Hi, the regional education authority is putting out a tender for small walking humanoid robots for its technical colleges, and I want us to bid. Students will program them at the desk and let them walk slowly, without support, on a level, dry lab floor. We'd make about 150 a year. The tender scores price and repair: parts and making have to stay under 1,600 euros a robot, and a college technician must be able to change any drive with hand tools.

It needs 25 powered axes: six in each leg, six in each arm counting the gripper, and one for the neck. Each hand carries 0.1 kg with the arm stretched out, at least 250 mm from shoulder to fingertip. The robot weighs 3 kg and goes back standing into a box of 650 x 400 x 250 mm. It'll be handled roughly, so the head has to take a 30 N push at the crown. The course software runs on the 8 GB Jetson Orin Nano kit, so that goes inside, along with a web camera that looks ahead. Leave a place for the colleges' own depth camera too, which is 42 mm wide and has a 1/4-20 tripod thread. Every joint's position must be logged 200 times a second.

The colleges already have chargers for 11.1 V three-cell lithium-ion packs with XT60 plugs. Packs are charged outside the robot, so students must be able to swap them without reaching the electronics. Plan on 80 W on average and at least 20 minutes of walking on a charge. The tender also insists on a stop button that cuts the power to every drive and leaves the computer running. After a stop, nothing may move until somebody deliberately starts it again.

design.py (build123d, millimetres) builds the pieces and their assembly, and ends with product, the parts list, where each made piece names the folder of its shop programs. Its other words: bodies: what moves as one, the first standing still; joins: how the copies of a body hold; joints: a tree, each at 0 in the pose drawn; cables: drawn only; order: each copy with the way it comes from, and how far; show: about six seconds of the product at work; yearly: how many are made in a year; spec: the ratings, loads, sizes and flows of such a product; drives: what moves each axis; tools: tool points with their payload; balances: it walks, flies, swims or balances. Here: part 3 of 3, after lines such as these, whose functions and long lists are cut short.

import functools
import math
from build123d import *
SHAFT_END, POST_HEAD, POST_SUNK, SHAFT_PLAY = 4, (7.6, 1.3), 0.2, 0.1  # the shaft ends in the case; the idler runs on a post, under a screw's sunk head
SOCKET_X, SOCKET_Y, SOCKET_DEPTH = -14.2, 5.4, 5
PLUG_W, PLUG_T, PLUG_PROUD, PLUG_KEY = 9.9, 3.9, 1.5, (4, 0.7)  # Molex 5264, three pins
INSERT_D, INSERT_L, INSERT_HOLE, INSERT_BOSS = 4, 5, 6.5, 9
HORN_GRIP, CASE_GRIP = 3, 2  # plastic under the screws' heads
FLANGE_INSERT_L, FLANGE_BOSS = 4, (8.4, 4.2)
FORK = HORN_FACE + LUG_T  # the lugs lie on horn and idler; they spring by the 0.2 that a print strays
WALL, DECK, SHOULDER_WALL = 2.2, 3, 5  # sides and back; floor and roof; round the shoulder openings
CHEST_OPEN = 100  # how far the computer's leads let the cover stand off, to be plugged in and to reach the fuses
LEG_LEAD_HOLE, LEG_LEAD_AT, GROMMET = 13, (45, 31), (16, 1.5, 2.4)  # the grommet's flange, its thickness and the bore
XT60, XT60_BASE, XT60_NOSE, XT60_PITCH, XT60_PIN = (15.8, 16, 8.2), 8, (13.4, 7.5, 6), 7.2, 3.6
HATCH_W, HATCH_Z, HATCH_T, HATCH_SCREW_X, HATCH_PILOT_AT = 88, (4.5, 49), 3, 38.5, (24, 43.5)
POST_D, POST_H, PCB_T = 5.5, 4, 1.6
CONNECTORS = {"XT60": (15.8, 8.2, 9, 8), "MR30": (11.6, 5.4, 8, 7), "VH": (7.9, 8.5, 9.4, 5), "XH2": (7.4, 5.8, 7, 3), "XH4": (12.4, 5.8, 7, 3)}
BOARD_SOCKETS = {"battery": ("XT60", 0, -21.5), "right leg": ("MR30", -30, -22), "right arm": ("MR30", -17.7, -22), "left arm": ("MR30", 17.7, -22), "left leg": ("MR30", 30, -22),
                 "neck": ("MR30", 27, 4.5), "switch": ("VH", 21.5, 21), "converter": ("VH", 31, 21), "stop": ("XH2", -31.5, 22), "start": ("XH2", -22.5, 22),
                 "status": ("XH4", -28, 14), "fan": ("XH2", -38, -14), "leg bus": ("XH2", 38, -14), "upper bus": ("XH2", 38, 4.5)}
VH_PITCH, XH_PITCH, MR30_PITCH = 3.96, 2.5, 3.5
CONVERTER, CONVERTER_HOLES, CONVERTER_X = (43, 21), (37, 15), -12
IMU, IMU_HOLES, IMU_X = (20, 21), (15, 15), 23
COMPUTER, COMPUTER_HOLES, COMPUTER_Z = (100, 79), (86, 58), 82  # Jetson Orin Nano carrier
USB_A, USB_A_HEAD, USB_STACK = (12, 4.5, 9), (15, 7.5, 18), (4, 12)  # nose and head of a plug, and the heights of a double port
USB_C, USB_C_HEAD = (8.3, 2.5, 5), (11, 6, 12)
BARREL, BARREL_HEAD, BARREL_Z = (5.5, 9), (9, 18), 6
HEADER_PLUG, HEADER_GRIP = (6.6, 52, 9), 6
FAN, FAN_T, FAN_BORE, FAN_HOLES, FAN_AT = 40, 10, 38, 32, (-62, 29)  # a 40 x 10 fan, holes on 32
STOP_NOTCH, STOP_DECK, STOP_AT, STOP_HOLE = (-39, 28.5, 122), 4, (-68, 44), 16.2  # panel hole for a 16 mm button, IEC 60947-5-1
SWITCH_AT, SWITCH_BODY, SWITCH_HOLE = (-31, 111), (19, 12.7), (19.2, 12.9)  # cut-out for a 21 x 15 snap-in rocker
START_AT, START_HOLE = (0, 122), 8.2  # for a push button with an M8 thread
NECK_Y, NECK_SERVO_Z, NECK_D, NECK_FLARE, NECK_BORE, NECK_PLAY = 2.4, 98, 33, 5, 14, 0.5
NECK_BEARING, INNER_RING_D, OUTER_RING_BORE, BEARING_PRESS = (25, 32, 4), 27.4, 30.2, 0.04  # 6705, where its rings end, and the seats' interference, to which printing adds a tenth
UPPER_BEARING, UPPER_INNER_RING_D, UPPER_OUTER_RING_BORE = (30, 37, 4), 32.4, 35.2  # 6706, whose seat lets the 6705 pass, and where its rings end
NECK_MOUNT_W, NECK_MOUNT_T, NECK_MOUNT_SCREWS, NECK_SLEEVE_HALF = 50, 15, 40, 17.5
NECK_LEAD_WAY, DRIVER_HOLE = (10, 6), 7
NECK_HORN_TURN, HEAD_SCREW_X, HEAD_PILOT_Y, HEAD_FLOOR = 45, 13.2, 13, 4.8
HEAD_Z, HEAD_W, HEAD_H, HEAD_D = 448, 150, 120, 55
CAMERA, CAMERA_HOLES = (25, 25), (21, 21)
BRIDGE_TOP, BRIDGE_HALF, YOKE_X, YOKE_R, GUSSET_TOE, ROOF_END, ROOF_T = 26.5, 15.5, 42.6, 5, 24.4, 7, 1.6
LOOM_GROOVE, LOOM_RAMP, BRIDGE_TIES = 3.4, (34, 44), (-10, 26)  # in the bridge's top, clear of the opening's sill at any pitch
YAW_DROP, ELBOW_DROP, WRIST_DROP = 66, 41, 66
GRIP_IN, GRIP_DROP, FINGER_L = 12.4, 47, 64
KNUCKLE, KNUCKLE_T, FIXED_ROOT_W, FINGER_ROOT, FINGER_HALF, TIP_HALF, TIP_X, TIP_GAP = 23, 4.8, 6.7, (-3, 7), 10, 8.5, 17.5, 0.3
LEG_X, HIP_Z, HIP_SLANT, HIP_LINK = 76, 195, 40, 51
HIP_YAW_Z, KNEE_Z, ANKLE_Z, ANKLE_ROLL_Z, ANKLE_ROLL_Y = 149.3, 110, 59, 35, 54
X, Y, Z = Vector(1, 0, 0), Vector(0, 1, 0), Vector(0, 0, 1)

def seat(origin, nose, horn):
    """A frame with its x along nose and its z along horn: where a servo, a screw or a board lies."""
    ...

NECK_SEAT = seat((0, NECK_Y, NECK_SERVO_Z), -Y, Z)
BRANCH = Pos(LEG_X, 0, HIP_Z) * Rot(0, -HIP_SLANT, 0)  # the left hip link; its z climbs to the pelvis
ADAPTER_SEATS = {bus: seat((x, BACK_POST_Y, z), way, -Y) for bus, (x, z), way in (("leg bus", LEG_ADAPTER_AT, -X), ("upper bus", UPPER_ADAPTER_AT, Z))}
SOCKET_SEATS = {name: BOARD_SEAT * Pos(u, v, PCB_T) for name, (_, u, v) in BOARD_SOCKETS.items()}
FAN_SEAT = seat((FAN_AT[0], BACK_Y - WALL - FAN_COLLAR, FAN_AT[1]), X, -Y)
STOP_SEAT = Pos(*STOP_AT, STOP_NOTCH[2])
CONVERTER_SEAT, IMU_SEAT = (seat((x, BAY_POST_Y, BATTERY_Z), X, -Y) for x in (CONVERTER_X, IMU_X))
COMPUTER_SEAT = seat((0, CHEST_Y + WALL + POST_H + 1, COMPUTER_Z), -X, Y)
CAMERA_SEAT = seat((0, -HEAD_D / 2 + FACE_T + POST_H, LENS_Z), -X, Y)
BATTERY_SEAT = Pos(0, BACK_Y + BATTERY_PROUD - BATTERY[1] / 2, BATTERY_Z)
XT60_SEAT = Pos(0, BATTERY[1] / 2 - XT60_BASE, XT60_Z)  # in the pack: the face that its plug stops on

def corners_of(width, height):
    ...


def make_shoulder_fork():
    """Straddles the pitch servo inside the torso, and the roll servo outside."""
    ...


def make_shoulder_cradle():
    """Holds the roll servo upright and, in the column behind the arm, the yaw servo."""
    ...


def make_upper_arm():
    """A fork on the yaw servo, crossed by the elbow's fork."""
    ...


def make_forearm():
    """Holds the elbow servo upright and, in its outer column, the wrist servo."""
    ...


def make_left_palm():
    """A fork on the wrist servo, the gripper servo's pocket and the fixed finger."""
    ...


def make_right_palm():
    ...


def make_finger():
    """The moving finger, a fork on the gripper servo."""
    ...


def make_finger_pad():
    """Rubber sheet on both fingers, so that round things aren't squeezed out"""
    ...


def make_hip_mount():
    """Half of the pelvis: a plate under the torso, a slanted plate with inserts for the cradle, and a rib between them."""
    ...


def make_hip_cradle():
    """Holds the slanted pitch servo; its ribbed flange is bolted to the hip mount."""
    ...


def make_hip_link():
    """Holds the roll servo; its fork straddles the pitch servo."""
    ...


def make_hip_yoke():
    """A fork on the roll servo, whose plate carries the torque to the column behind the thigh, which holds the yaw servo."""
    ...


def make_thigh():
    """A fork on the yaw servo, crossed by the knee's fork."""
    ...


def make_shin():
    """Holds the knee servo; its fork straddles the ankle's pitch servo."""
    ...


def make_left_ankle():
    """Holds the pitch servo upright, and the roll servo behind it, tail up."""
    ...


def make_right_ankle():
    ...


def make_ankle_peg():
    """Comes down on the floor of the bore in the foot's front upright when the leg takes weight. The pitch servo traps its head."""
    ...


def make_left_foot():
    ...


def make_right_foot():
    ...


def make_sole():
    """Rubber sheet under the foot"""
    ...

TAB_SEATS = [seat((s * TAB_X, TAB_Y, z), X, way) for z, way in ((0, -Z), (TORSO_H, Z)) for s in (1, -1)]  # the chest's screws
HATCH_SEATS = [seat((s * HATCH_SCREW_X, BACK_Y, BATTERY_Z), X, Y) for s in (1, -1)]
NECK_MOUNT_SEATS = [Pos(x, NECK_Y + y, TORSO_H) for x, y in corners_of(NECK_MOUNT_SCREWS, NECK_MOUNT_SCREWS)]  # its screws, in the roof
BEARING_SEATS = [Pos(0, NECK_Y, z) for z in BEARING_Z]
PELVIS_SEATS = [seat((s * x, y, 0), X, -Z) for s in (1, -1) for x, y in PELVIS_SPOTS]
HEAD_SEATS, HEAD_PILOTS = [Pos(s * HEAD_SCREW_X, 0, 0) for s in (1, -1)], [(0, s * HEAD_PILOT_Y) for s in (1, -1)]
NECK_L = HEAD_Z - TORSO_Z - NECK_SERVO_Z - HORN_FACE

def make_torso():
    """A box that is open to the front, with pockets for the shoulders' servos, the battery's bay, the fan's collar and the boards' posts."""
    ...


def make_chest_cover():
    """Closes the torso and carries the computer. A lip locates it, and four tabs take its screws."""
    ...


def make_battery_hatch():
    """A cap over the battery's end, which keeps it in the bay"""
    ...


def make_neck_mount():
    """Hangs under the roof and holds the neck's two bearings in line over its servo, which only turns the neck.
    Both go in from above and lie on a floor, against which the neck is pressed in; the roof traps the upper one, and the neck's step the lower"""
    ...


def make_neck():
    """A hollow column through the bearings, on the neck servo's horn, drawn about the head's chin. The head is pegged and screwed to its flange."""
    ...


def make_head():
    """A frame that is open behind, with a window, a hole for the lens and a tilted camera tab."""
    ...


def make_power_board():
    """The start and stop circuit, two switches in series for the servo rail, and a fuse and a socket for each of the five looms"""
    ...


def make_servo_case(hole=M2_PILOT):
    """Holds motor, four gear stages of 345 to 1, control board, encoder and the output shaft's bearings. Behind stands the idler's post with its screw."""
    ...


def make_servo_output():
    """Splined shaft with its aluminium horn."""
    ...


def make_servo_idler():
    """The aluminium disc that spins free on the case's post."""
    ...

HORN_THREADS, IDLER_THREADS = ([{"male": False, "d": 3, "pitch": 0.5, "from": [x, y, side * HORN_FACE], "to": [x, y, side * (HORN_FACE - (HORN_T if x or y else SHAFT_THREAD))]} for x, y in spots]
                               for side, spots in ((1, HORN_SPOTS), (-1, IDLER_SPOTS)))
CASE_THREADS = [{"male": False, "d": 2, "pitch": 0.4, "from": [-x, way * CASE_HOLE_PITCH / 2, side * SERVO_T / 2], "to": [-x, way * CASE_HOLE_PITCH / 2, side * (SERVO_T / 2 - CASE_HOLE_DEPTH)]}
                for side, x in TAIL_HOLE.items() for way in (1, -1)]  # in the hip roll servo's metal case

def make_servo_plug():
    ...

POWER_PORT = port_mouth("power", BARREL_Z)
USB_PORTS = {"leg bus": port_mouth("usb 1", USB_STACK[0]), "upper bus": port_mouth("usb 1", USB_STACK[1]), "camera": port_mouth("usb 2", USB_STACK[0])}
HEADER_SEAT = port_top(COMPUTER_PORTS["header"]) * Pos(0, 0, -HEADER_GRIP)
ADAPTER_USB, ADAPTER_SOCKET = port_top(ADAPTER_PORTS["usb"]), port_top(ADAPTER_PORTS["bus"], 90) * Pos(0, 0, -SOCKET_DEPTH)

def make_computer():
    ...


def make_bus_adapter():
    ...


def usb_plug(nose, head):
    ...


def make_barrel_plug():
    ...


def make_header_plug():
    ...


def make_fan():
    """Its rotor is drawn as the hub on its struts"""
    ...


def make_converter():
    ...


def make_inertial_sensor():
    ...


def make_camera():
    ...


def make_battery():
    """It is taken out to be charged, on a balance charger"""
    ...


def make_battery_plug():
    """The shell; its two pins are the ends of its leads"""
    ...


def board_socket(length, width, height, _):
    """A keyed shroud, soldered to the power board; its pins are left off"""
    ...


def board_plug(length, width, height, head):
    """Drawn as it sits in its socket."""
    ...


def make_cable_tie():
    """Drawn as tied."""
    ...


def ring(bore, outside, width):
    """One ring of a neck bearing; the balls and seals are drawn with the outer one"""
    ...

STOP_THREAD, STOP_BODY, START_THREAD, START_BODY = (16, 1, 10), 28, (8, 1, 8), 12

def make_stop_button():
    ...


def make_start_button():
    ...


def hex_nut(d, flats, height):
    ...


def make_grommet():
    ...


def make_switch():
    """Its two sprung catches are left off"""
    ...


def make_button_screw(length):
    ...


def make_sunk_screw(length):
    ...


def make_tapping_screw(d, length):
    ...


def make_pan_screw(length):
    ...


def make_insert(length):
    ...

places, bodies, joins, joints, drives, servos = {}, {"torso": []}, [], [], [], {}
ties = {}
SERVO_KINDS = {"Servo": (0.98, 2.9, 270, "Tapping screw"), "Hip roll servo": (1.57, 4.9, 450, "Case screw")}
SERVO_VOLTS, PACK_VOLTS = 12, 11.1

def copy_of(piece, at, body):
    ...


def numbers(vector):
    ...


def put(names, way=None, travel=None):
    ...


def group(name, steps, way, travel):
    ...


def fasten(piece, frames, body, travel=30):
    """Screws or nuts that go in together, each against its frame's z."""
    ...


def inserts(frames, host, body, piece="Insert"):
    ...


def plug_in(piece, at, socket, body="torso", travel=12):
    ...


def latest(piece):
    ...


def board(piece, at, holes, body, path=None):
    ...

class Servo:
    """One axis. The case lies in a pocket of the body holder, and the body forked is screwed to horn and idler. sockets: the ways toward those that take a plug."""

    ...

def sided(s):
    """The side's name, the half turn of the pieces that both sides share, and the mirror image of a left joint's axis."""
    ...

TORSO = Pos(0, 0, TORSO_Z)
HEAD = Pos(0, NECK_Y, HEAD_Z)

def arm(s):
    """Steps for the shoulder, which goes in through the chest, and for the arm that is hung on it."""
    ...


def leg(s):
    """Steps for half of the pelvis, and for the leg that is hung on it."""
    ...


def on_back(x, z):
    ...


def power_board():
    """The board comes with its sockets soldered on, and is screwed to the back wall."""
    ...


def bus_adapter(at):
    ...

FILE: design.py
def neck_and_head():
    """Servo and bearings go into their mount outside; the neck comes down through roof and bearings onto the horn."""
    neck = Servo("neck yaw", TORSO * NECK_SEAT, "torso", "head", "torso", Z, (-90, 90), [X], turn=NECK_HORN_TURN, idler=False)
    mount, column = copy_of("Neck mount", TORSO, "torso"), copy_of("Neck", HEAD, "head")
    aside = put(mount) + inserts([TORSO * at * Pos(0, 0, -DECK) for at in NECK_MOUNT_SEATS], mount, "torso")
    for bearing, at in zip(("Neck bearing", "Upper neck bearing"), BEARING_SEATS):
        rings = [copy_of(f"{bearing} outer ring", TORSO * at, "torso"), copy_of(f"{bearing} inner ring", TORSO * at, "head")]
        joins.extend([[rings[0], mount, "press"], [rings[1], column, "press"]])
        aside += put(rings, Z, NECK_MOUNT_T)
    return (group("neck mount", aside + neck.into_pocket(), -Y, 100) + fasten("Sunk screw", [TORSO * at for at in NECK_MOUNT_SEATS], "torso")
            + group("neck", put(column) + inserts([HEAD * at for at in HEAD_SEATS], column, "head"), Z, 30) + neck.horn_screws()
            + group("head", put(copy_of("Head", HEAD, "head")) + board("Camera", HEAD * CAMERA_SEAT, CAMERA_HOLES, "head", [[0, 70, 0]]), Z, 20)
            + fasten("Head screw", [HEAD * at * Pos(0, 0, HEAD_FLOOR) for at in HEAD_SEATS], "head", HEAD_H + 10))


def trunk():
    """Steps for the torso with its electrics, for the head, and for what closes the torso."""
    torso, switch = copy_of("Torso", TORSO, "torso"), copy_of("Main switch", on_back(*SWITCH_AT), "torso")
    joins.append([switch, torso, "snap"])
    behind = lambda wall: seat((0, 0, -wall), X, -Z)
    grommets = put([copy_of("Grommet", TORSO * Pos(s * LEG_LEAD_AT[0], LEG_LEAD_AT[1], 0), "torso") for s in (1, -1)], -Z, 10)
    joins.extend([name, torso, "snap"] for name in grommets[0]["put"])
    first = (put(torso) + inserts([TORSO * at for at in PELVIS_SEATS], torso, "torso") + inserts([TORSO * at for at in HATCH_SEATS], torso, "torso")
             + put([switch, copy_of("Start button", on_back(*START_AT), "torso")], Y, 35) + fasten("Start button nut", [on_back(*START_AT) * behind(WALL)], "torso", 20)
             + put(copy_of("Stop button", TORSO * STOP_SEAT, "torso"), Z, 35) + fasten("Stop button nut", [TORSO * STOP_SEAT * behind(STOP_DECK)], "torso", 26) + grommets
             + put(copy_of("Fan", TORSO * FAN_SEAT, "torso"), -Y, 5) + fasten("Fan screw", [TORSO * FAN_SEAT * Pos(x, y, FAN_T) for x, y in corners_of(FAN_HOLES, FAN_HOLES)], "torso")
             + power_board() + [step for at in ADAPTER_SEATS.values() for step in bus_adapter(TORSO * at)]
             + board("Converter", TORSO * CONVERTER_SEAT, CONVERTER_HOLES, "torso") + board("Inertial sensor", TORSO * IMU_SEAT, IMU_HOLES, "torso"))
    cover, tabs = copy_of("Chest cover", TORSO, "torso"), ([TORSO * at for at in TAB_SEATS[:2]], [TORSO * at for at in TAB_SEATS[2:]])
    chest = put(cover) + [step for pair in tabs for step in inserts([at * Pos(0, 0, -DECK) for at in pair], cover, "torso")] + board("Computer", TORSO * COMPUTER_SEAT, COMPUTER_HOLES, "torso")
    for piece, at in (("Barrel plug", POWER_PORT), *[("USB-A plug", at) for at in USB_PORTS.values()], ("Header plug", HEADER_SEAT)):
        chest += plug_in(piece, TORSO * COMPUTER_SEAT * at, latest("Computer"), travel=10)
    pack, plug = copy_of("Battery", TORSO * BATTERY_SEAT, "torso"), copy_of("Battery plug", TORSO * BATTERY_SEAT * XT60_SEAT, "torso")
    joins.append([plug, pack, "press"])  # plugged in by hand
    last = (group("chest", chest, -Y, CHEST_OPEN) + [step for pair in tabs for step in fasten("Sunk screw", pair, "torso")]
            + group("battery", put(pack) + put(plug, -Y, 10), Y, 85) + put(copy_of("Battery hatch", TORSO, "torso"), Y, 15)
            + fasten("Sunk screw", [TORSO * at * Pos(0, 0, HATCH_T) for at in HATCH_SEATS], "torso"))
    return first, neck_and_head(), last


def order_of_assembly():
    (first, head, last), arms, legs = trunk(), [arm(s) for s in (1, -1)], [leg(s) for s in (1, -1)]
    tied = lambda indoors: [{"put": [name], "in_place": "tied"} for key, (_, _, name) in ties.items() if key.endswith(("chest", "inner bridge")) == indoors]
    return first + arms[0][0] + arms[1][0] + tied(True) + head + legs[0][0] + legs[1][0] + last + legs[0][1] + legs[1][1] + arms[0][1] + arms[1][1] + tied(False)


order = order_of_assembly()


def leg_pose(side, swing, knee, out=0):
    """The slanted hip's three servos turn together to swing the thigh ahead and lean it out; the ankle keeps the foot level."""
    slant, ahead = math.radians(HIP_SLANT - out), math.radians(swing)
    angles = {"hip pitch": math.degrees(math.atan(math.tan(ahead) / math.cos(slant))), "hip roll": HIP_SLANT - math.degrees(math.asin(math.sin(slant) * math.cos(ahead))),
              "hip yaw": math.degrees(math.atan(math.tan(slant) * math.sin(ahead))), "knee": knee, "ankle pitch": knee - swing, "ankle roll": -out}
    return {f"{side} {joint}": round(angle, 1) for joint, angle in angles.items()}


def arm_pose(side, *angles):
    return {f"{side} {joint}": angle for joint, angle in zip(("shoulder pitch", "shoulder roll", "arm yaw", "elbow", "wrist", "gripper"), angles)}


def both_arms(*angles):
    return {**arm_pose("left", *angles), **arm_pose("right", *angles)}


SWAY, LEAN, STEP, LIFT = 24, 8, 8, (20, 40)  # the standing leg's slant, the body's lean, the legs' swing, and the lifted leg's swing and knee


def on_foot(stance, free, stance_swing, free_swing, free_knee=0, lean=0):
    """The body sways and leans over the standing foot, and that side's arm swings out: the mass centre comes 11 inside the sole's edge, and 27 with the lean. The other arm is held ahead, clear of its leg."""
    return {**leg_pose(stance, stance_swing, 0, lean - SWAY), f"{stance} ankle roll": SWAY, **leg_pose(free, free_swing, free_knee, SWAY - lean),
            **arm_pose(stance, 0, 90, 0, 0, 0, 0), **arm_pose(free, 15, 0, 0, 70, 0, 0)}


show = [{"move": move, "seconds": seconds} for move, seconds in (
    (on_foot("right", "left", 0, 0), 0.8), (on_foot("right", "left", 0, *LIFT, LEAN), 0.5), (on_foot("right", "left", -STEP, STEP), 0.6),
    (on_foot("left", "right", STEP, -STEP), 1.2), (on_foot("left", "right", 0, *LIFT, LEAN), 0.6), (on_foot("left", "right", 0, 0), 0.5),
    ({**leg_pose("left", 0, 0), **leg_pose("right", 0, 0), **both_arms(55, 8, -25, 45, 70, 50)}, 0.8), (both_arms(65, 8, -25, 45, 70, 5), 0.3),
    ({**arm_pose("left", 0, 115, 80, 65, -40, 40), **arm_pose("right", 10, 10, 0, 50, 0, 5), "neck yaw": 50}, 0.7), ({"left elbow": 15, "neck yaw": -45}, 0.6),
    ({**both_arms(0, 0, 0, 0, 0, 0), "neck yaw": 0}, 0.7))]

# ---------------------------------------------------------------- cables
# Battery rail, 9.6 to 12.6 V, 35 A, 70 A peak: from the pack's protection board by two 14 AWG wires, with an XT60 at each end, to the power board. Their loop lets the pack come out.
# Servo rail, behind the board's two switches in series: about 6 A walking. All 25 servos stalled at once would take 65 A at 11.1 V, and get about 50, since the pack sags.
#   Each servo holds its own driver and encoder, has no brake, and lets go after 2 s of stall or at 65 C.
#   Each limb has a 15 A blade fuse, an MR30 and a flat loom of two 18 AWG wires and a data wire, for a peak of 15 A an arm and 16.4 A a leg, which lasts 2 s. The neck has a resettable 3 A fuse.
#   A leg's loom passes hip pitch, hip roll, hip yaw, knee, ankle pitch and ankle roll; an arm's shoulder pitch, shoulder roll, arm yaw, elbow, wrist and gripper.
#   Each servo has a 22 AWG tap of its own, spliced to the loom under a tie, so its 3 A plug carries 2.5 A at most. The hip roll's 3.9 A go by two taps.
# Logic rail, 11.1 V, 5 A fuse, then the main switch, which carries 3 A at most: the converter, the fan, and the relay that the start button pulls in through the stop button's closed contact.
#   The relay holds itself and turns both switches on; the first takes 7 ms, which spares the plugs an inrush. The stop button, the main switch or a broken wire drops all 25 servos,
#   and they stay off until start is pressed. The status lead tells the computer whether each switch has volts behind it, so that it sees a stop, and lets it drop the relay.
# Computer rail, 19 V, 1.3 A, from the converter. Its USB (5 V) feeds the camera and two bus adapters, its header (3.3 V) the inertial sensor. Each of its six leads has a loop for CHEST_OPEN.
# Data: one adapter drives the bus of both legs, the other that of arms and neck, each by a twin lead to the power board.

LOOM, TAP, POWER_WIRE, THIN_LEAD, USB_LEAD = 2.3, 1.4, 3.5, 1.4, 2.2  # a flat or twin lead by its thickness
BEND, PLUG_RISE, LOOM_RISE = 3.3, 6, 1.2  # a bend's radius in diameters; how far a tap stands off its plug, and a loom's middle off its link
OVER_LUG, FLEX = FORK + 5, 10  # from a servo's middle to where a loom crosses its axis, and how far to each side of that it bends
cables = []


def lead(*runs, d=TAP, finish="black rubber"):
    """A cable. Each run is a list of corners (body, point) along one link, which are rounded; from run to run it hangs in a free loop."""
    through = []
    for corners in runs:
        ways = [(b - a).normalized() for (_, a), (_, b) in zip(corners, corners[1:])]
        through.append((*corners[0], ways[0]))
        for (body, corner), into, out in zip(corners[1:], ways, ways[1:]):
            cut = BEND * d * math.tan(math.radians(into.get_angle(out)) / 2)
            through += [(body, corner - into * cut, into), (body, corner + out * cut, out)]
        through.append((*corners[-1], ways[-1]))
    cables.append({"d": d, "finish": finish, "through": [[body, numbers(point), numbers(way)] for body, point, way in through]})


def along(body, frame, *points):
    return [(body, (frame * Pos(point)).position) for point in points]


def inside(*points):
    return along("torso", TORSO, *points)

def out_of(at, top, rise, aside=0, body="torso"):
    """The first two corners of a lead from a plug whose top lies that far along its frame's z."""
    return along(body, at, (aside, 0, top), (aside, 0, top + rise))


def from_board(socket, rise, aside=0):
    return out_of(TORSO * SOCKET_SEATS[socket], sum(CONNECTORS[BOARD_SOCKETS[socket][0]][2:]), rise, aside)


def from_servo(joint, rise=PLUG_RISE, plug=0):
    return out_of(servos[joint].sockets[plug], SOCKET_DEPTH + PLUG_PROUD, rise, body=servos[joint].holder)


def under(tie_name, *distances):
    """Corners on the line that runs under a tie."""
    body, at, _ = ties[tie_name]
    return along(body, at, *[(distance, 0, LOOM_RISE) for distance in distances])


def arm_leads(s):
    """The loom, from splice to splice, and the taps. It is tied to every link, crosses pitch and roll outside the idler's lug, on the axis, and the other joints in a loop that is long enough for their range."""
    side = sided(s)[0]
    pitch, roll, yaw, elbow, wrist, grip = (f"{side} {joint}" for joint in ("shoulder pitch", "shoulder roll", "arm yaw", "elbow", "wrist", "gripper"))
    on = lambda body, frame: lambda *points: along(body, frame, *[(s * x, y, z) for x, y, z in points])
    tied = lambda name, *distances: under(f"{side} {name}", *distances)
    at_pitch, at_roll, at_palm = Pos(servos[pitch].at.position), Pos(servos[roll].at.position), places[f"{side.title()} palm"][0]
    chest, fork, cradle = on("torso", at_pitch), on(servos[roll].forked, at_pitch), on(servos[roll].holder, at_roll)
    upper, forearm, palm = on(servos[yaw].forked, at_palm * Pos(0, 0, WRIST_DROP + ELBOW_DROP)), on(servos[elbow].holder, at_palm * Pos(0, 0, WRIST_DROP)), on(servos[grip].holder, at_palm)
    in_groove = BRIDGE_TOP - LOOM_GROOVE + LOOM_RISE
    lead(from_board(f"{side} arm", 18) + tied("chest", 16, 0), d=LOOM)
    lead(tied("chest", 0, -5) + chest((-OVER_LUG, 0, -14), (-OVER_LUG, 0, -FLEX)),
         fork((-OVER_LUG, 0, FLEX), (-OVER_LUG, 0, in_groove), (31, 0, in_groove), (45, 2, 30), (49, OVER_LUG, 29), (58, OVER_LUG, 19)),
         cradle((0, OVER_LUG, -FLEX), (0, OVER_LUG - 2, -15)) + tied("cradle", -5, 0), d=LOOM)
    lead(tied("cradle", 0, 7) + cradle((22, 39, -43)) + tied("column", -9, 9) + cradle((28, 38, -YAW_DROP - 24), (34, 35, -YAW_DROP - 25)),
         upper((38, 14, -27)) + tied("upper arm", -10, 11) + upper((OVER_LUG, -20, -40)), forearm((OVER_LUG, -3, -15)) + tied("forearm", -5, 0), d=LOOM)
    lead(from_servo(pitch, 9) + tied("chest", -3, 0))
    lead(from_servo(roll) + tied("cradle", -3, 0))
    lead(from_servo(yaw) + cradle((-2, 38, -42.5)) + tied("cradle", 5, 0))
    lead(from_servo(elbow) + tied("forearm", -3, 0))
    lead(from_servo(wrist, 5.2) + forearm((35.5, -2, -43.3)) + tied("forearm", 4, 0))
    lead(tied("forearm", 0, 6) + forearm((38, 4, -46), (34, 30, -52)), palm((12, 42, -24)) + tied("palm", -10, 4) + palm((11, 27, -53)) + from_servo(grip, 9)[::-1])


def leg_leads(s):
    """The loom, from splice to splice, and the taps. It is tied to every link, crosses the pitch axes outside the idler's lug, on the inner side, and the hip's roll and yaw in loops behind."""
    side, turn, _ = sided(s)
    pitch, roll, yaw, knee, ankle, foot = (f"{side} {joint}" for joint in ("hip pitch", "hip roll", "hip yaw", "knee", "ankle pitch", "ankle roll"))
    on = lambda body, z: lambda *points: along(body, Pos(s * LEG_X, 0, z), *[(s * x, y, z) for x, y, z in points])
    slanted = lambda body, way=s: lambda *points: along(body, turn * BRANCH, *[(x, way * y, z) for x, y, z in points])
    tied = lambda name, *distances: under(f"{side} {name}", *distances)
    hip, link, idler_side = slanted("torso"), slanted(servos[roll].holder), slanted(servos[roll].holder, 1)
    yoke, thigh, shin, block = on(servos[yaw].holder, HIP_Z), on(servos[yaw].forked, KNEE_Z), on(servos[knee].holder, KNEE_Z), on(servos[ankle].holder, ANKLE_Z)
    (hole_x, hole_y), down = LEG_LEAD_AT, ANKLE_Z - KNEE_Z
    lead(from_board(f"{side} leg", 12) + inside((s * hole_x, 20, 48), (s * hole_x, hole_y, 28), (s * hole_x, hole_y, -12)) + hip((-25, 32, 82)) + tied("hip", 9, 0), d=LOOM)
    lead(tied("hip", 0, -4) + hip((-OVER_LUG, 0, HIP_LINK + 13), (-OVER_LUG, 0, HIP_LINK + FLEX)), link((-OVER_LUG, 0, HIP_LINK - FLEX), (-OVER_LUG, 0, HIP_LINK - 13)) + tied("link", -5, 0), d=LOOM)
    lead(tied("link", 0, 11) + link((-21, 32, 16)), yoke((-18, 37, -20)) + tied("yoke", -10, 0), d=LOOM)
    lead(tied("yoke", 0, 9) + yoke((-26, 25, -49)), thigh((-32, 0, 34)) + tied("thigh", -11, 4) + thigh((-OVER_LUG, -4, 7)),
         shin((-OVER_LUG, 0, -FLEX), (-OVER_LUG, 0, -14)) + tied("shin", -4, 0), d=LOOM)
    lead(tied("shin", 0, 4) + shin((-OVER_LUG, 0, down + 13), (-OVER_LUG, 0, down + FLEX)), block((-OVER_LUG, 0, -FLEX), (-OVER_LUG, 0, -13)) + tied("ankle", -4, 0), d=LOOM)
    lead(from_servo(pitch, 7) + tied("hip", -2, 0))
    for plug in (0, 1):
        lead(from_servo(roll, 7 + 2 * plug, plug) + idler_side((-19 - 2 * plug, 24.5 + 2 * plug, 15)) + tied("link", 9, 0))
    lead(from_servo(yaw, 5.2) + yoke((3, 40, -23), (-19, 40, -22)) + tied("yoke", -8, 0))
    lead(from_servo(knee, 9) + tied("shin", -3, 0))
    lead(from_servo(ankle, 7) + tied("ankle", -3, 0))
    lead(tied("ankle", 0, 7) + block((-22.5, 14, -33), (-22.5, 30.5, ANKLE_ROLL_Z - ANKLE_Z - SOCKET_X)) + from_servo(foot)[::-1])


def trunk_leads():
    computer, converter = TORSO * COMPUTER_SEAT, TORSO * CONVERTER_SEAT
    from_usb = lambda port, drop: out_of(computer * USB_PORTS[port], USB_A_HEAD[2], drop)
    from_header = lambda along_it: out_of(computer * HEADER_SEAT * Pos(0, along_it, 0), HEADER_PLUG[2], 10)
    to_adapter = lambda bus, rise: out_of(TORSO * ADAPTER_SEATS[bus] * ADAPTER_USB, USB_C_HEAD[2], rise)[::-1]
    to_bus = lambda bus: out_of(TORSO * ADAPTER_SEATS[bus] * ADAPTER_SOCKET, SOCKET_DEPTH + PLUG_PROUD, 8.2)[::-1]
    for way, finish in ((1, "red rubber"), (-1, "black rubber")):
        pole, pin, fine = way * XT60_PITCH / 2, way * VH_PITCH / 2, way * XH_PITCH / 2
        lead(along("torso", TORSO * BATTERY_SEAT * XT60_SEAT, (pole, -XT60_NOSE[1], 0), (pole, -69, 0)) + inside((pole, -8, 64), (pole, 8, 64)) + from_board("battery", 10, pole)[::-1], d=POWER_WIRE, finish=finish)
        lead(out_of(on_back(*SWITCH_AT), -17.1, -12, pin) + inside((-24 + pin, 28, 74 + pin), (23.5 + pin, 27, 74 + pin)) + from_board("switch", 8, pin)[::-1], d=THIN_LEAD, finish="red rubber")
        lead(out_of(TORSO * STOP_SEAT, -STOP_BODY, -8 + way, 3 * way) + inside((-48, 33.5, 88 + way)) + from_board("stop", 5.7, fine)[::-1], d=THIN_LEAD, finish=finish)
        lead(out_of(on_back(*START_AT) * Pos(0, fine, 0), -START_BODY, -5) + inside((-19 + way, 40, 122 + fine), (-24 + fine, 32, 114)) + from_board("start", 7, fine)[::-1], d=THIN_LEAD, finish=finish)
        lead(from_board("fan", 7, fine) + inside((-52 + fine, 32, 58), (-52 + fine, 43, 56), (-52 + fine, 43, FAN_AT[1] + FAN / 2)), d=THIN_LEAD, finish=finish)
        lead(from_board("converter", 7, pin) + inside((31 + pin, 27, 68), (24 + pin, -6, 46), (7 + pin, -25, 42)) + out_of(converter * Pos(19, 2 * way, 0), PCB_T, 10)[::-1], d=THIN_LEAD, finish=finish)
    lead(from_board("leg bus", 6) + to_bus("leg bus"), d=THIN_LEAD, finish="white rubber")
    lead(from_board("upper bus", 5.7) + to_bus("upper bus"), d=THIN_LEAD, finish="white rubber")
    lead(from_board("neck", 10) + inside((19, 17, 73)) + from_servo("neck yaw", 7.5)[::-1])
    # The computer's leads, each with its loop
    lead(out_of(computer * POWER_PORT, BARREL_HEAD[1], 10) + inside((72, -48, 14), (72, -25, 14), (-20, -26, 12)) + out_of(converter * Pos(-19, 0, 0), PCB_T, 11)[::-1], d=THIN_LEAD)
    lead(from_usb("leg bus", 10) + inside((-45, -52, 17), (-45, -31, 19)) + to_adapter("leg bus", 62), d=USB_LEAD)
    lead(from_usb("upper bus", 8) + inside((64, -38, 22), (64, -22, 46), (28, -16, 54)) + to_adapter("upper bus", 47), d=USB_LEAD)
    lead(from_header(-16) + inside((-74, -33, 52), (-64, -20, 37), (12, -28, 37)) + out_of(TORSO * IMU_SEAT * Pos(0, 8, 0), PCB_T + 3, 9)[::-1], d=THIN_LEAD, finish="white rubber")
    lead(from_header(16) + inside((-62, -34, 44), (-62, 10, 40), (-26, 22, 46)) + from_board("status", 17)[::-1], d=THIN_LEAD, finish="white rubber")
    slot_z = HORN_GRIP + NECK_LEAD_WAY[1] / 2 - NECK_L
    lead(along("head", HEAD * CAMERA_SEAT, (0, 4, PCB_T + 3), (0, 4, 22)) + along("head", HEAD, (0, 2, slot_z), (0, -NECK_D / 2 + 2, slot_z)),
         inside((-4, -20, 94), (-8, -16, 74), (-30, -14, 54), (-72, -12, 26), (-68, -48, 15)) + from_usb("camera", 10)[::-1], d=USB_LEAD)


trunk_leads()
for s in (1, -1):
    arm_leads(s)
    leg_leads(s)

PRINTED = ["Torso", "Chest cover", "Battery hatch", "Neck mount", "Neck", "Head", "Shoulder fork", "Shoulder cradle", "Upper arm", "Forearm", "Left palm", "Right palm", "Finger",
           "Hip mount", "Hip cradle", "Hip link", "Hip yoke", "Thigh", "Shin", "Left ankle", "Right ankle", "Left foot", "Right foot"]
SERVO = "Feetech STS3215 bus servo, 12 V, 2.9 N m at stall, 345:1, magnetic encoder"
HIP_ROLL_SERVO = "Feetech STS3250 bus servo, 12 V, 4.9 N m at stall, 345:1, magnetic encoder"
NECK_BALL_BEARING = "thin ball bearing 6705, 25 x 32 x 4, sealed"
UPPER_BALL_BEARING = "thin ball bearing 6706, 30 x 37 x 4, sealed"
CONNECTOR_NAMES = {"XT60": ("XT60, 2 pins, 30 A, 60 A peak", 4), "MR30": ("MR30, 3 pins, 15 A, 30 A peak", 1.3), "VH": ("JST VH, 2 pins, 10 A", 0.6),
                   "XH2": ("JST XH, 2 pins, 3 A", 0.2), "XH4": ("JST XH, 4 pins, 3 A", 0.4)}  # and the grams of each half


def copies(piece, shape):
    return [at * shape for at in places[piece]]


if __name__ == "__main__":
    assembly = Compound(children=[
        *copies("Torso", make_torso()),  # Torso
        *copies("Chest cover", make_chest_cover()),  # Chest cover
        *copies("Battery hatch", make_battery_hatch()),  # Battery hatch
        *copies("Neck mount", make_neck_mount()),  # Neck mount
        *copies("Neck", make_neck()),  # Neck
        *copies("Head", make_head()),  # Head
        *copies("Shoulder fork", make_shoulder_fork()),  # Shoulder fork
        *copies("Shoulder cradle", make_shoulder_cradle()),  # Shoulder cradle
        *copies("Upper arm", make_upper_arm()),  # Upper arm
        *copies("Forearm", make_forearm()),  # Forearm
        *copies("Left palm", make_left_palm()),  # Left palm
        *copies("Right palm", make_right_palm()),  # Right palm
        *copies("Finger", make_finger()),  # Finger
        *copies("Finger pad", make_finger_pad()),  # Finger pad
        *copies("Hip mount", make_hip_mount()),  # Hip mount
        *copies("Hip cradle", make_hip_cradle()),  # Hip cradle
        *copies("Hip link", make_hip_link()),  # Hip link
        *copies("Hip yoke", make_hip_yoke()),  # Hip yoke
        *copies("Thigh", make_thigh()),  # Thigh
        *copies("Shin", make_shin()),  # Shin
        *copies("Left ankle", make_left_ankle()),  # Left ankle
        *copies("Right ankle", make_right_ankle()),  # Right ankle
        *copies("Ankle peg", make_ankle_peg()),  # Ankle peg
        *copies("Left foot", make_left_foot()),  # Left foot
        *copies("Right foot", make_right_foot()),  # Right foot
        *copies("Sole", make_sole()),  # Sole
        *copies("Power board", make_power_board()),  # Power board
        *copies("Servo case", make_servo_case()),  # Servo case
        *copies("Servo output", make_servo_output()),  # Servo output
        *copies("Servo idler", make_servo_idler()),  # Servo idler
        *copies("Hip roll servo case", make_servo_case(2)),  # Hip roll servo case
        *copies("Hip roll servo output", make_servo_output()),  # Hip roll servo output
        *copies("Hip roll servo idler", make_servo_idler()),  # Hip roll servo idler
        *copies("Neck bearing outer ring", ring(INNER_RING_D + SHAFT_PLAY, *NECK_BEARING[1:])),  # Neck bearing outer ring
        *copies("Neck bearing inner ring", ring(NECK_BEARING[0], INNER_RING_D, NECK_BEARING[2])),  # Neck bearing inner ring
        *copies("Upper neck bearing outer ring", ring(UPPER_INNER_RING_D + SHAFT_PLAY, *UPPER_BEARING[1:])),  # Upper neck bearing outer ring
        *copies("Upper neck bearing inner ring", ring(UPPER_BEARING[0], UPPER_INNER_RING_D, UPPER_BEARING[2])),  # Upper neck bearing inner ring
        *copies("Servo plug", make_servo_plug()),  # Servo plug
        *copies("Computer", make_computer()),  # Computer
        *copies("Bus adapter", make_bus_adapter()),  # Bus adapter
        *copies("Converter", make_converter()),  # Converter
        *copies("Inertial sensor", make_inertial_sensor()),  # Inertial sensor
        *copies("Camera", make_camera()),  # Camera
        *copies("Battery", make_battery()),  # Battery
        *copies("Battery plug", make_battery_plug()),  # Battery plug
        *copies("XT60 socket", board_socket(*CONNECTORS["XT60"])),  # XT60 socket
        *copies("XT60 plug", board_plug(*CONNECTORS["XT60"])),  # XT60 plug
        *copies("MR30 socket", board_socket(*CONNECTORS["MR30"])),  # MR30 socket
        *copies("MR30 plug", board_plug(*CONNECTORS["MR30"])),  # MR30 plug
        *copies("VH socket", board_socket(*CONNECTORS["VH"])),  # VH socket
        *copies("VH plug", board_plug(*CONNECTORS["VH"])),  # VH plug
        *copies("XH2 socket", board_socket(*CONNECTORS["XH2"])),  # XH2 socket
        *copies("XH2 plug", board_plug(*CONNECTORS["XH2"])),  # XH2 plug
        *copies("XH4 socket", board_socket(*CONNECTORS["XH4"])),  # XH4 socket
        *copies("XH4 plug", board_plug(*CONNECTORS["XH4"])),  # XH4 plug
        *copies("Barrel plug", make_barrel_plug()),  # Barrel plug
        *copies("USB-A plug", usb_plug(USB_A, USB_A_HEAD)),  # USB-A plug
        *copies("USB-C plug", usb_plug(USB_C, USB_C_HEAD)),  # USB-C plug
        *copies("Header plug", make_header_plug()),  # Header plug
        *copies("Fan", make_fan()),  # Fan
        *copies("Cable tie", make_cable_tie()),  # Cable tie
        *copies("Grommet", make_grommet()),  # Grommet
        *copies("Main switch", make_switch()),  # Main switch
        *copies("Start button", make_start_button()),  # Start button
        *copies("Start button nut", hex_nut(START_THREAD[0], 13, 4)),  # Start button nut
        *copies("Stop button", make_stop_button()),  # Stop button
        *copies("Stop button nut", hex_nut(STOP_THREAD[0], 19, 3)),  # Stop button nut
        *copies("Horn screw", make_button_screw(6)),  # Horn screw
        *copies("Head screw", make_button_screw(10)),  # Head screw
        *copies("Flange screw", make_button_screw(8)),  # Flange screw
        *copies("Sunk screw", make_sunk_screw(8)),  # Sunk screw
        *copies("Tapping screw", make_tapping_screw(2, 6)),  # Tapping screw
        *copies("Case screw", make_pan_screw(6)),  # Case screw
        *copies("Fan screw", make_tapping_screw(2.9, 16)),  # Fan screw
        *copies("Insert", make_insert(INSERT_L)),  # Insert
        *copies("Flange insert", make_insert(FLANGE_INSERT_L)),  # Flange insert
    ])

product = {
    "name": "Humanoid robot",
    "yearly": 150,
    "pieces": {
        **{name: {"folder": name.lower().replace(" ", "_"), "material": "PETG", "finish": "#c4c4c4 plastic"} for name in PRINTED},
        "Ankle peg": {"folder": "ankle_peg", "material": "acetal (POM)", "finish": "#d8d8d8 plastic"},
        "Sole": {"folder": "sole", "material": "rubber", "finish": "grey rubber"},
        "Finger pad": {"folder": "finger_pad", "material": "rubber", "finish": "#b4b4b4 rubber"},
        "Power board": {"folder": "power_board", "material": "FR4", "finish": "green plastic"},
        "Servo case": {"bought": SERVO, "material": "PA6-GF30", "finish": "#464646 plastic", "grams": 48},
        "Servo output": {"bought": SERVO, "material": "aluminium", "finish": "aluminium", "grams": 4.5, "threads": HORN_THREADS},
        "Servo idler": {"bought": SERVO, "material": "aluminium", "finish": "aluminium", "grams": 2.5, "threads": IDLER_THREADS},
        "Hip roll servo case": {"bought": HIP_ROLL_SERVO, "material": "aluminium", "finish": "#464646 paint", "grams": 67.5, "threads": CASE_THREADS},
        "Hip roll servo output": {"bought": HIP_ROLL_SERVO, "material": "aluminium", "finish": "aluminium", "grams": 4.5, "threads": HORN_THREADS},
        "Hip roll servo idler": {"bought": HIP_ROLL_SERVO, "material": "aluminium", "finish": "aluminium", "grams": 2.5, "threads": IDLER_THREADS},
        "Neck bearing outer ring": {"bought": NECK_BALL_BEARING, "material": "bearing steel 100Cr6", "finish": "steel", "grams": 4.6},
        "Neck bearing inner ring": {"bought": NECK_BALL_BEARING, "material": "bearing steel 100Cr6", "finish": "steel", "grams": 2.5},
        "Upper neck bearing outer ring": {"bought": UPPER_BALL_BEARING, "material": "bearing steel 100Cr6", "finish": "steel", "grams": 5.4},
        "Upper neck bearing inner ring": {"bought": UPPER_BALL_BEARING, "material": "bearing steel 100Cr6", "finish": "steel", "grams": 2.9},
        "Servo plug": {"bought": "Molex 5264 keyed plug, 3 pins, 3 A, crimped to its lead", "material": "PA6", "finish": "black plastic", "grams": 0.3},
        "Computer": {"bought": "Jetson Orin Nano 8 GB computer on its carrier board, with heat sink and fan, 9 to 20 V, 25 W", "finish": "#23262a plastic", "grams": 140},
        "Bus adapter": {"bought": "USB to half-duplex servo bus adapter board, 5 V, 1 Mbit/s", "finish": "blue plastic", "grams": 9},
        "Converter": {"bought": "step-up converter module, 9 to 13 V in, 19 V 2 A out", "finish": "blue plastic", "grams": 16},
        "Inertial sensor": {"bought": "BNO085 inertial sensor module, I2C, 3.3 V", "finish": "blue plastic", "grams": 3},
        "Camera": {"bought": "USB camera module 25 x 25, 1080p, 5 V", "finish": "black plastic", "grams": 6},
        "Battery": {"bought": "lithium-ion battery pack 3S 21700, 11.1 V 43 Wh, 35 A, 70 A peak, with protection board, thermistor, balance lead and XT60 socket", "finish": "blue plastic", "grams": 230},
        "Battery plug": {"bought": "XT60 keyed plug, 30 A, 60 A peak, soldered to its lead", "material": "PA6", "finish": "yellow plastic", "grams": 4},
        **{f"{kind} {half}": {"bought": f"keyed {half} {name}", "finish": "yellow plastic" if kind in ("XT60", "MR30") else "white plastic", "grams": grams}
           for kind, (name, grams) in CONNECTOR_NAMES.items() for half in ("socket", "plug")},
        "Barrel plug": {"bought": "DC plug 5.5 x 2.5, moulded to its lead", "finish": "black plastic", "grams": 3},
        "USB-A plug": {"bought": "USB-A plug, moulded to its lead", "finish": "black plastic", "grams": 4},
        "USB-C plug": {"bought": "USB-C plug, moulded to its lead", "finish": "black plastic", "grams": 2},
        "Header plug": {"bought": "keyed plug for a 2 x 20 pin header at 2.54, crimped to its leads", "finish": "black plastic", "grams": 3},
        "Fan": {"bought": "fan 40 x 10, 12 V 1 W, 13 m3/h", "finish": "black plastic", "grams": 15},
        "Cable tie": {"bought": "nylon cable tie 2.5 x 100", "material": "PA6", "finish": "#c4c4c4 plastic", "grams": 0.1},
        "Grommet": {"bought": "split rubber grommet for a hole of 13 in a wall of 3, which grips one flat lead", "material": "rubber", "finish": "black rubber", "grams": 1},
        "Main switch": {"bought": "SWITCH rocker"},
        "Start button": {"bought": "momentary push button, 8 mm, one normally open contact, 24 V 1 A", "finish": "green plastic", "grams": 3,
                         "threads": [{"male": True, "d": START_THREAD[0], "pitch": START_THREAD[1], "from": [0, 0, 0], "to": [0, 0, -START_THREAD[2]]}]},
        "Start button nut": {"bought": "ISO4035 M8x1"},
        "Stop button": {"bought": "latching emergency stop button, 16 mm, 29 mm head, 11 N to press, one normally closed contact, 24 V 1 A", "finish": "red plastic", "grams": 20,
                        "threads": [{"male": True, "d": STOP_THREAD[0], "pitch": STOP_THREAD[1], "from": [0, 0, 0], "to": [0, 0, -STOP_THREAD[2]]}]},
        "Stop button nut": {"bought": "panel nut M16 x 1", "material": "brass", "finish": "nickel", "grams": 3,
                            "threads": [{"male": False, "d": STOP_THREAD[0], "pitch": STOP_THREAD[1], "from": [0, 0, 0], "to": [0, 0, 3]}]},
        # Horn, head, flange and sunk screws come with a nylon locking patch, since liquid threadlocker crazes PETG; they are named as plain screws
        "Horn screw": {"bought": "ISO7380 M3x6", "finish": "blackened steel"},
        "Head screw": {"bought": "ISO7380 M3x10", "finish": "blackened steel"},
        "Flange screw": {"bought": "ISO7380 M3x8", "finish": "blackened steel"},
        "Sunk screw": {"bought": "ISO10642 M3x8"},
        "Tapping screw": {"bought": "TAPPING 2x6", "finish": "blackened steel"},
        "Case screw": {"bought": "ISO7045 M2x6", "finish": "blackened steel"},
        "Fan screw": {"bought": "TAPPING 2.9x16"},
        "Insert": {"bought": "INSERT M3x5"},
        "Flange insert": {"bought": "INSERT M3x4"},
    },
    "bodies": bodies,
    "joins": joins,
    "joints": joints,
    "drives": drives,
    "tools": [{"on": f"{side} palm-1", "at": numbers((places[f"{side} palm"][0] * Pos(s * (TIP_X - GRIP_IN), 0, -GRIP_DROP - FINGER_L)).position), "payload_kg": 0.1}
              for side, s in (("Left", 1), ("Right", -1))],
    "balances": True,  # it stands and walks only under power; without, it folds up
    "cables": cables,
    "order": order,
    "show": show,
    "spec": {"grams": 3000, "size": [None, None, HEAD_Z + HEAD_H], "volts": PACK_VOLTS, "watts": 80,
             "loads": [{"joint": f"left {joint}", "newton_metres": SERVO_KINDS["Hip roll servo" if joint == "hip roll" else "Servo"][1]}
                       for joint in ("hip pitch", "hip roll", "knee", "ankle pitch", "shoulder pitch")]
             + [{"on": "Head-1", "newtons": 30, "way": [0, 1, 0], "at": [0, NECK_Y, HEAD_Z + HEAD_H]}]},  # a servo's stall torque, and a knock on the crown
}
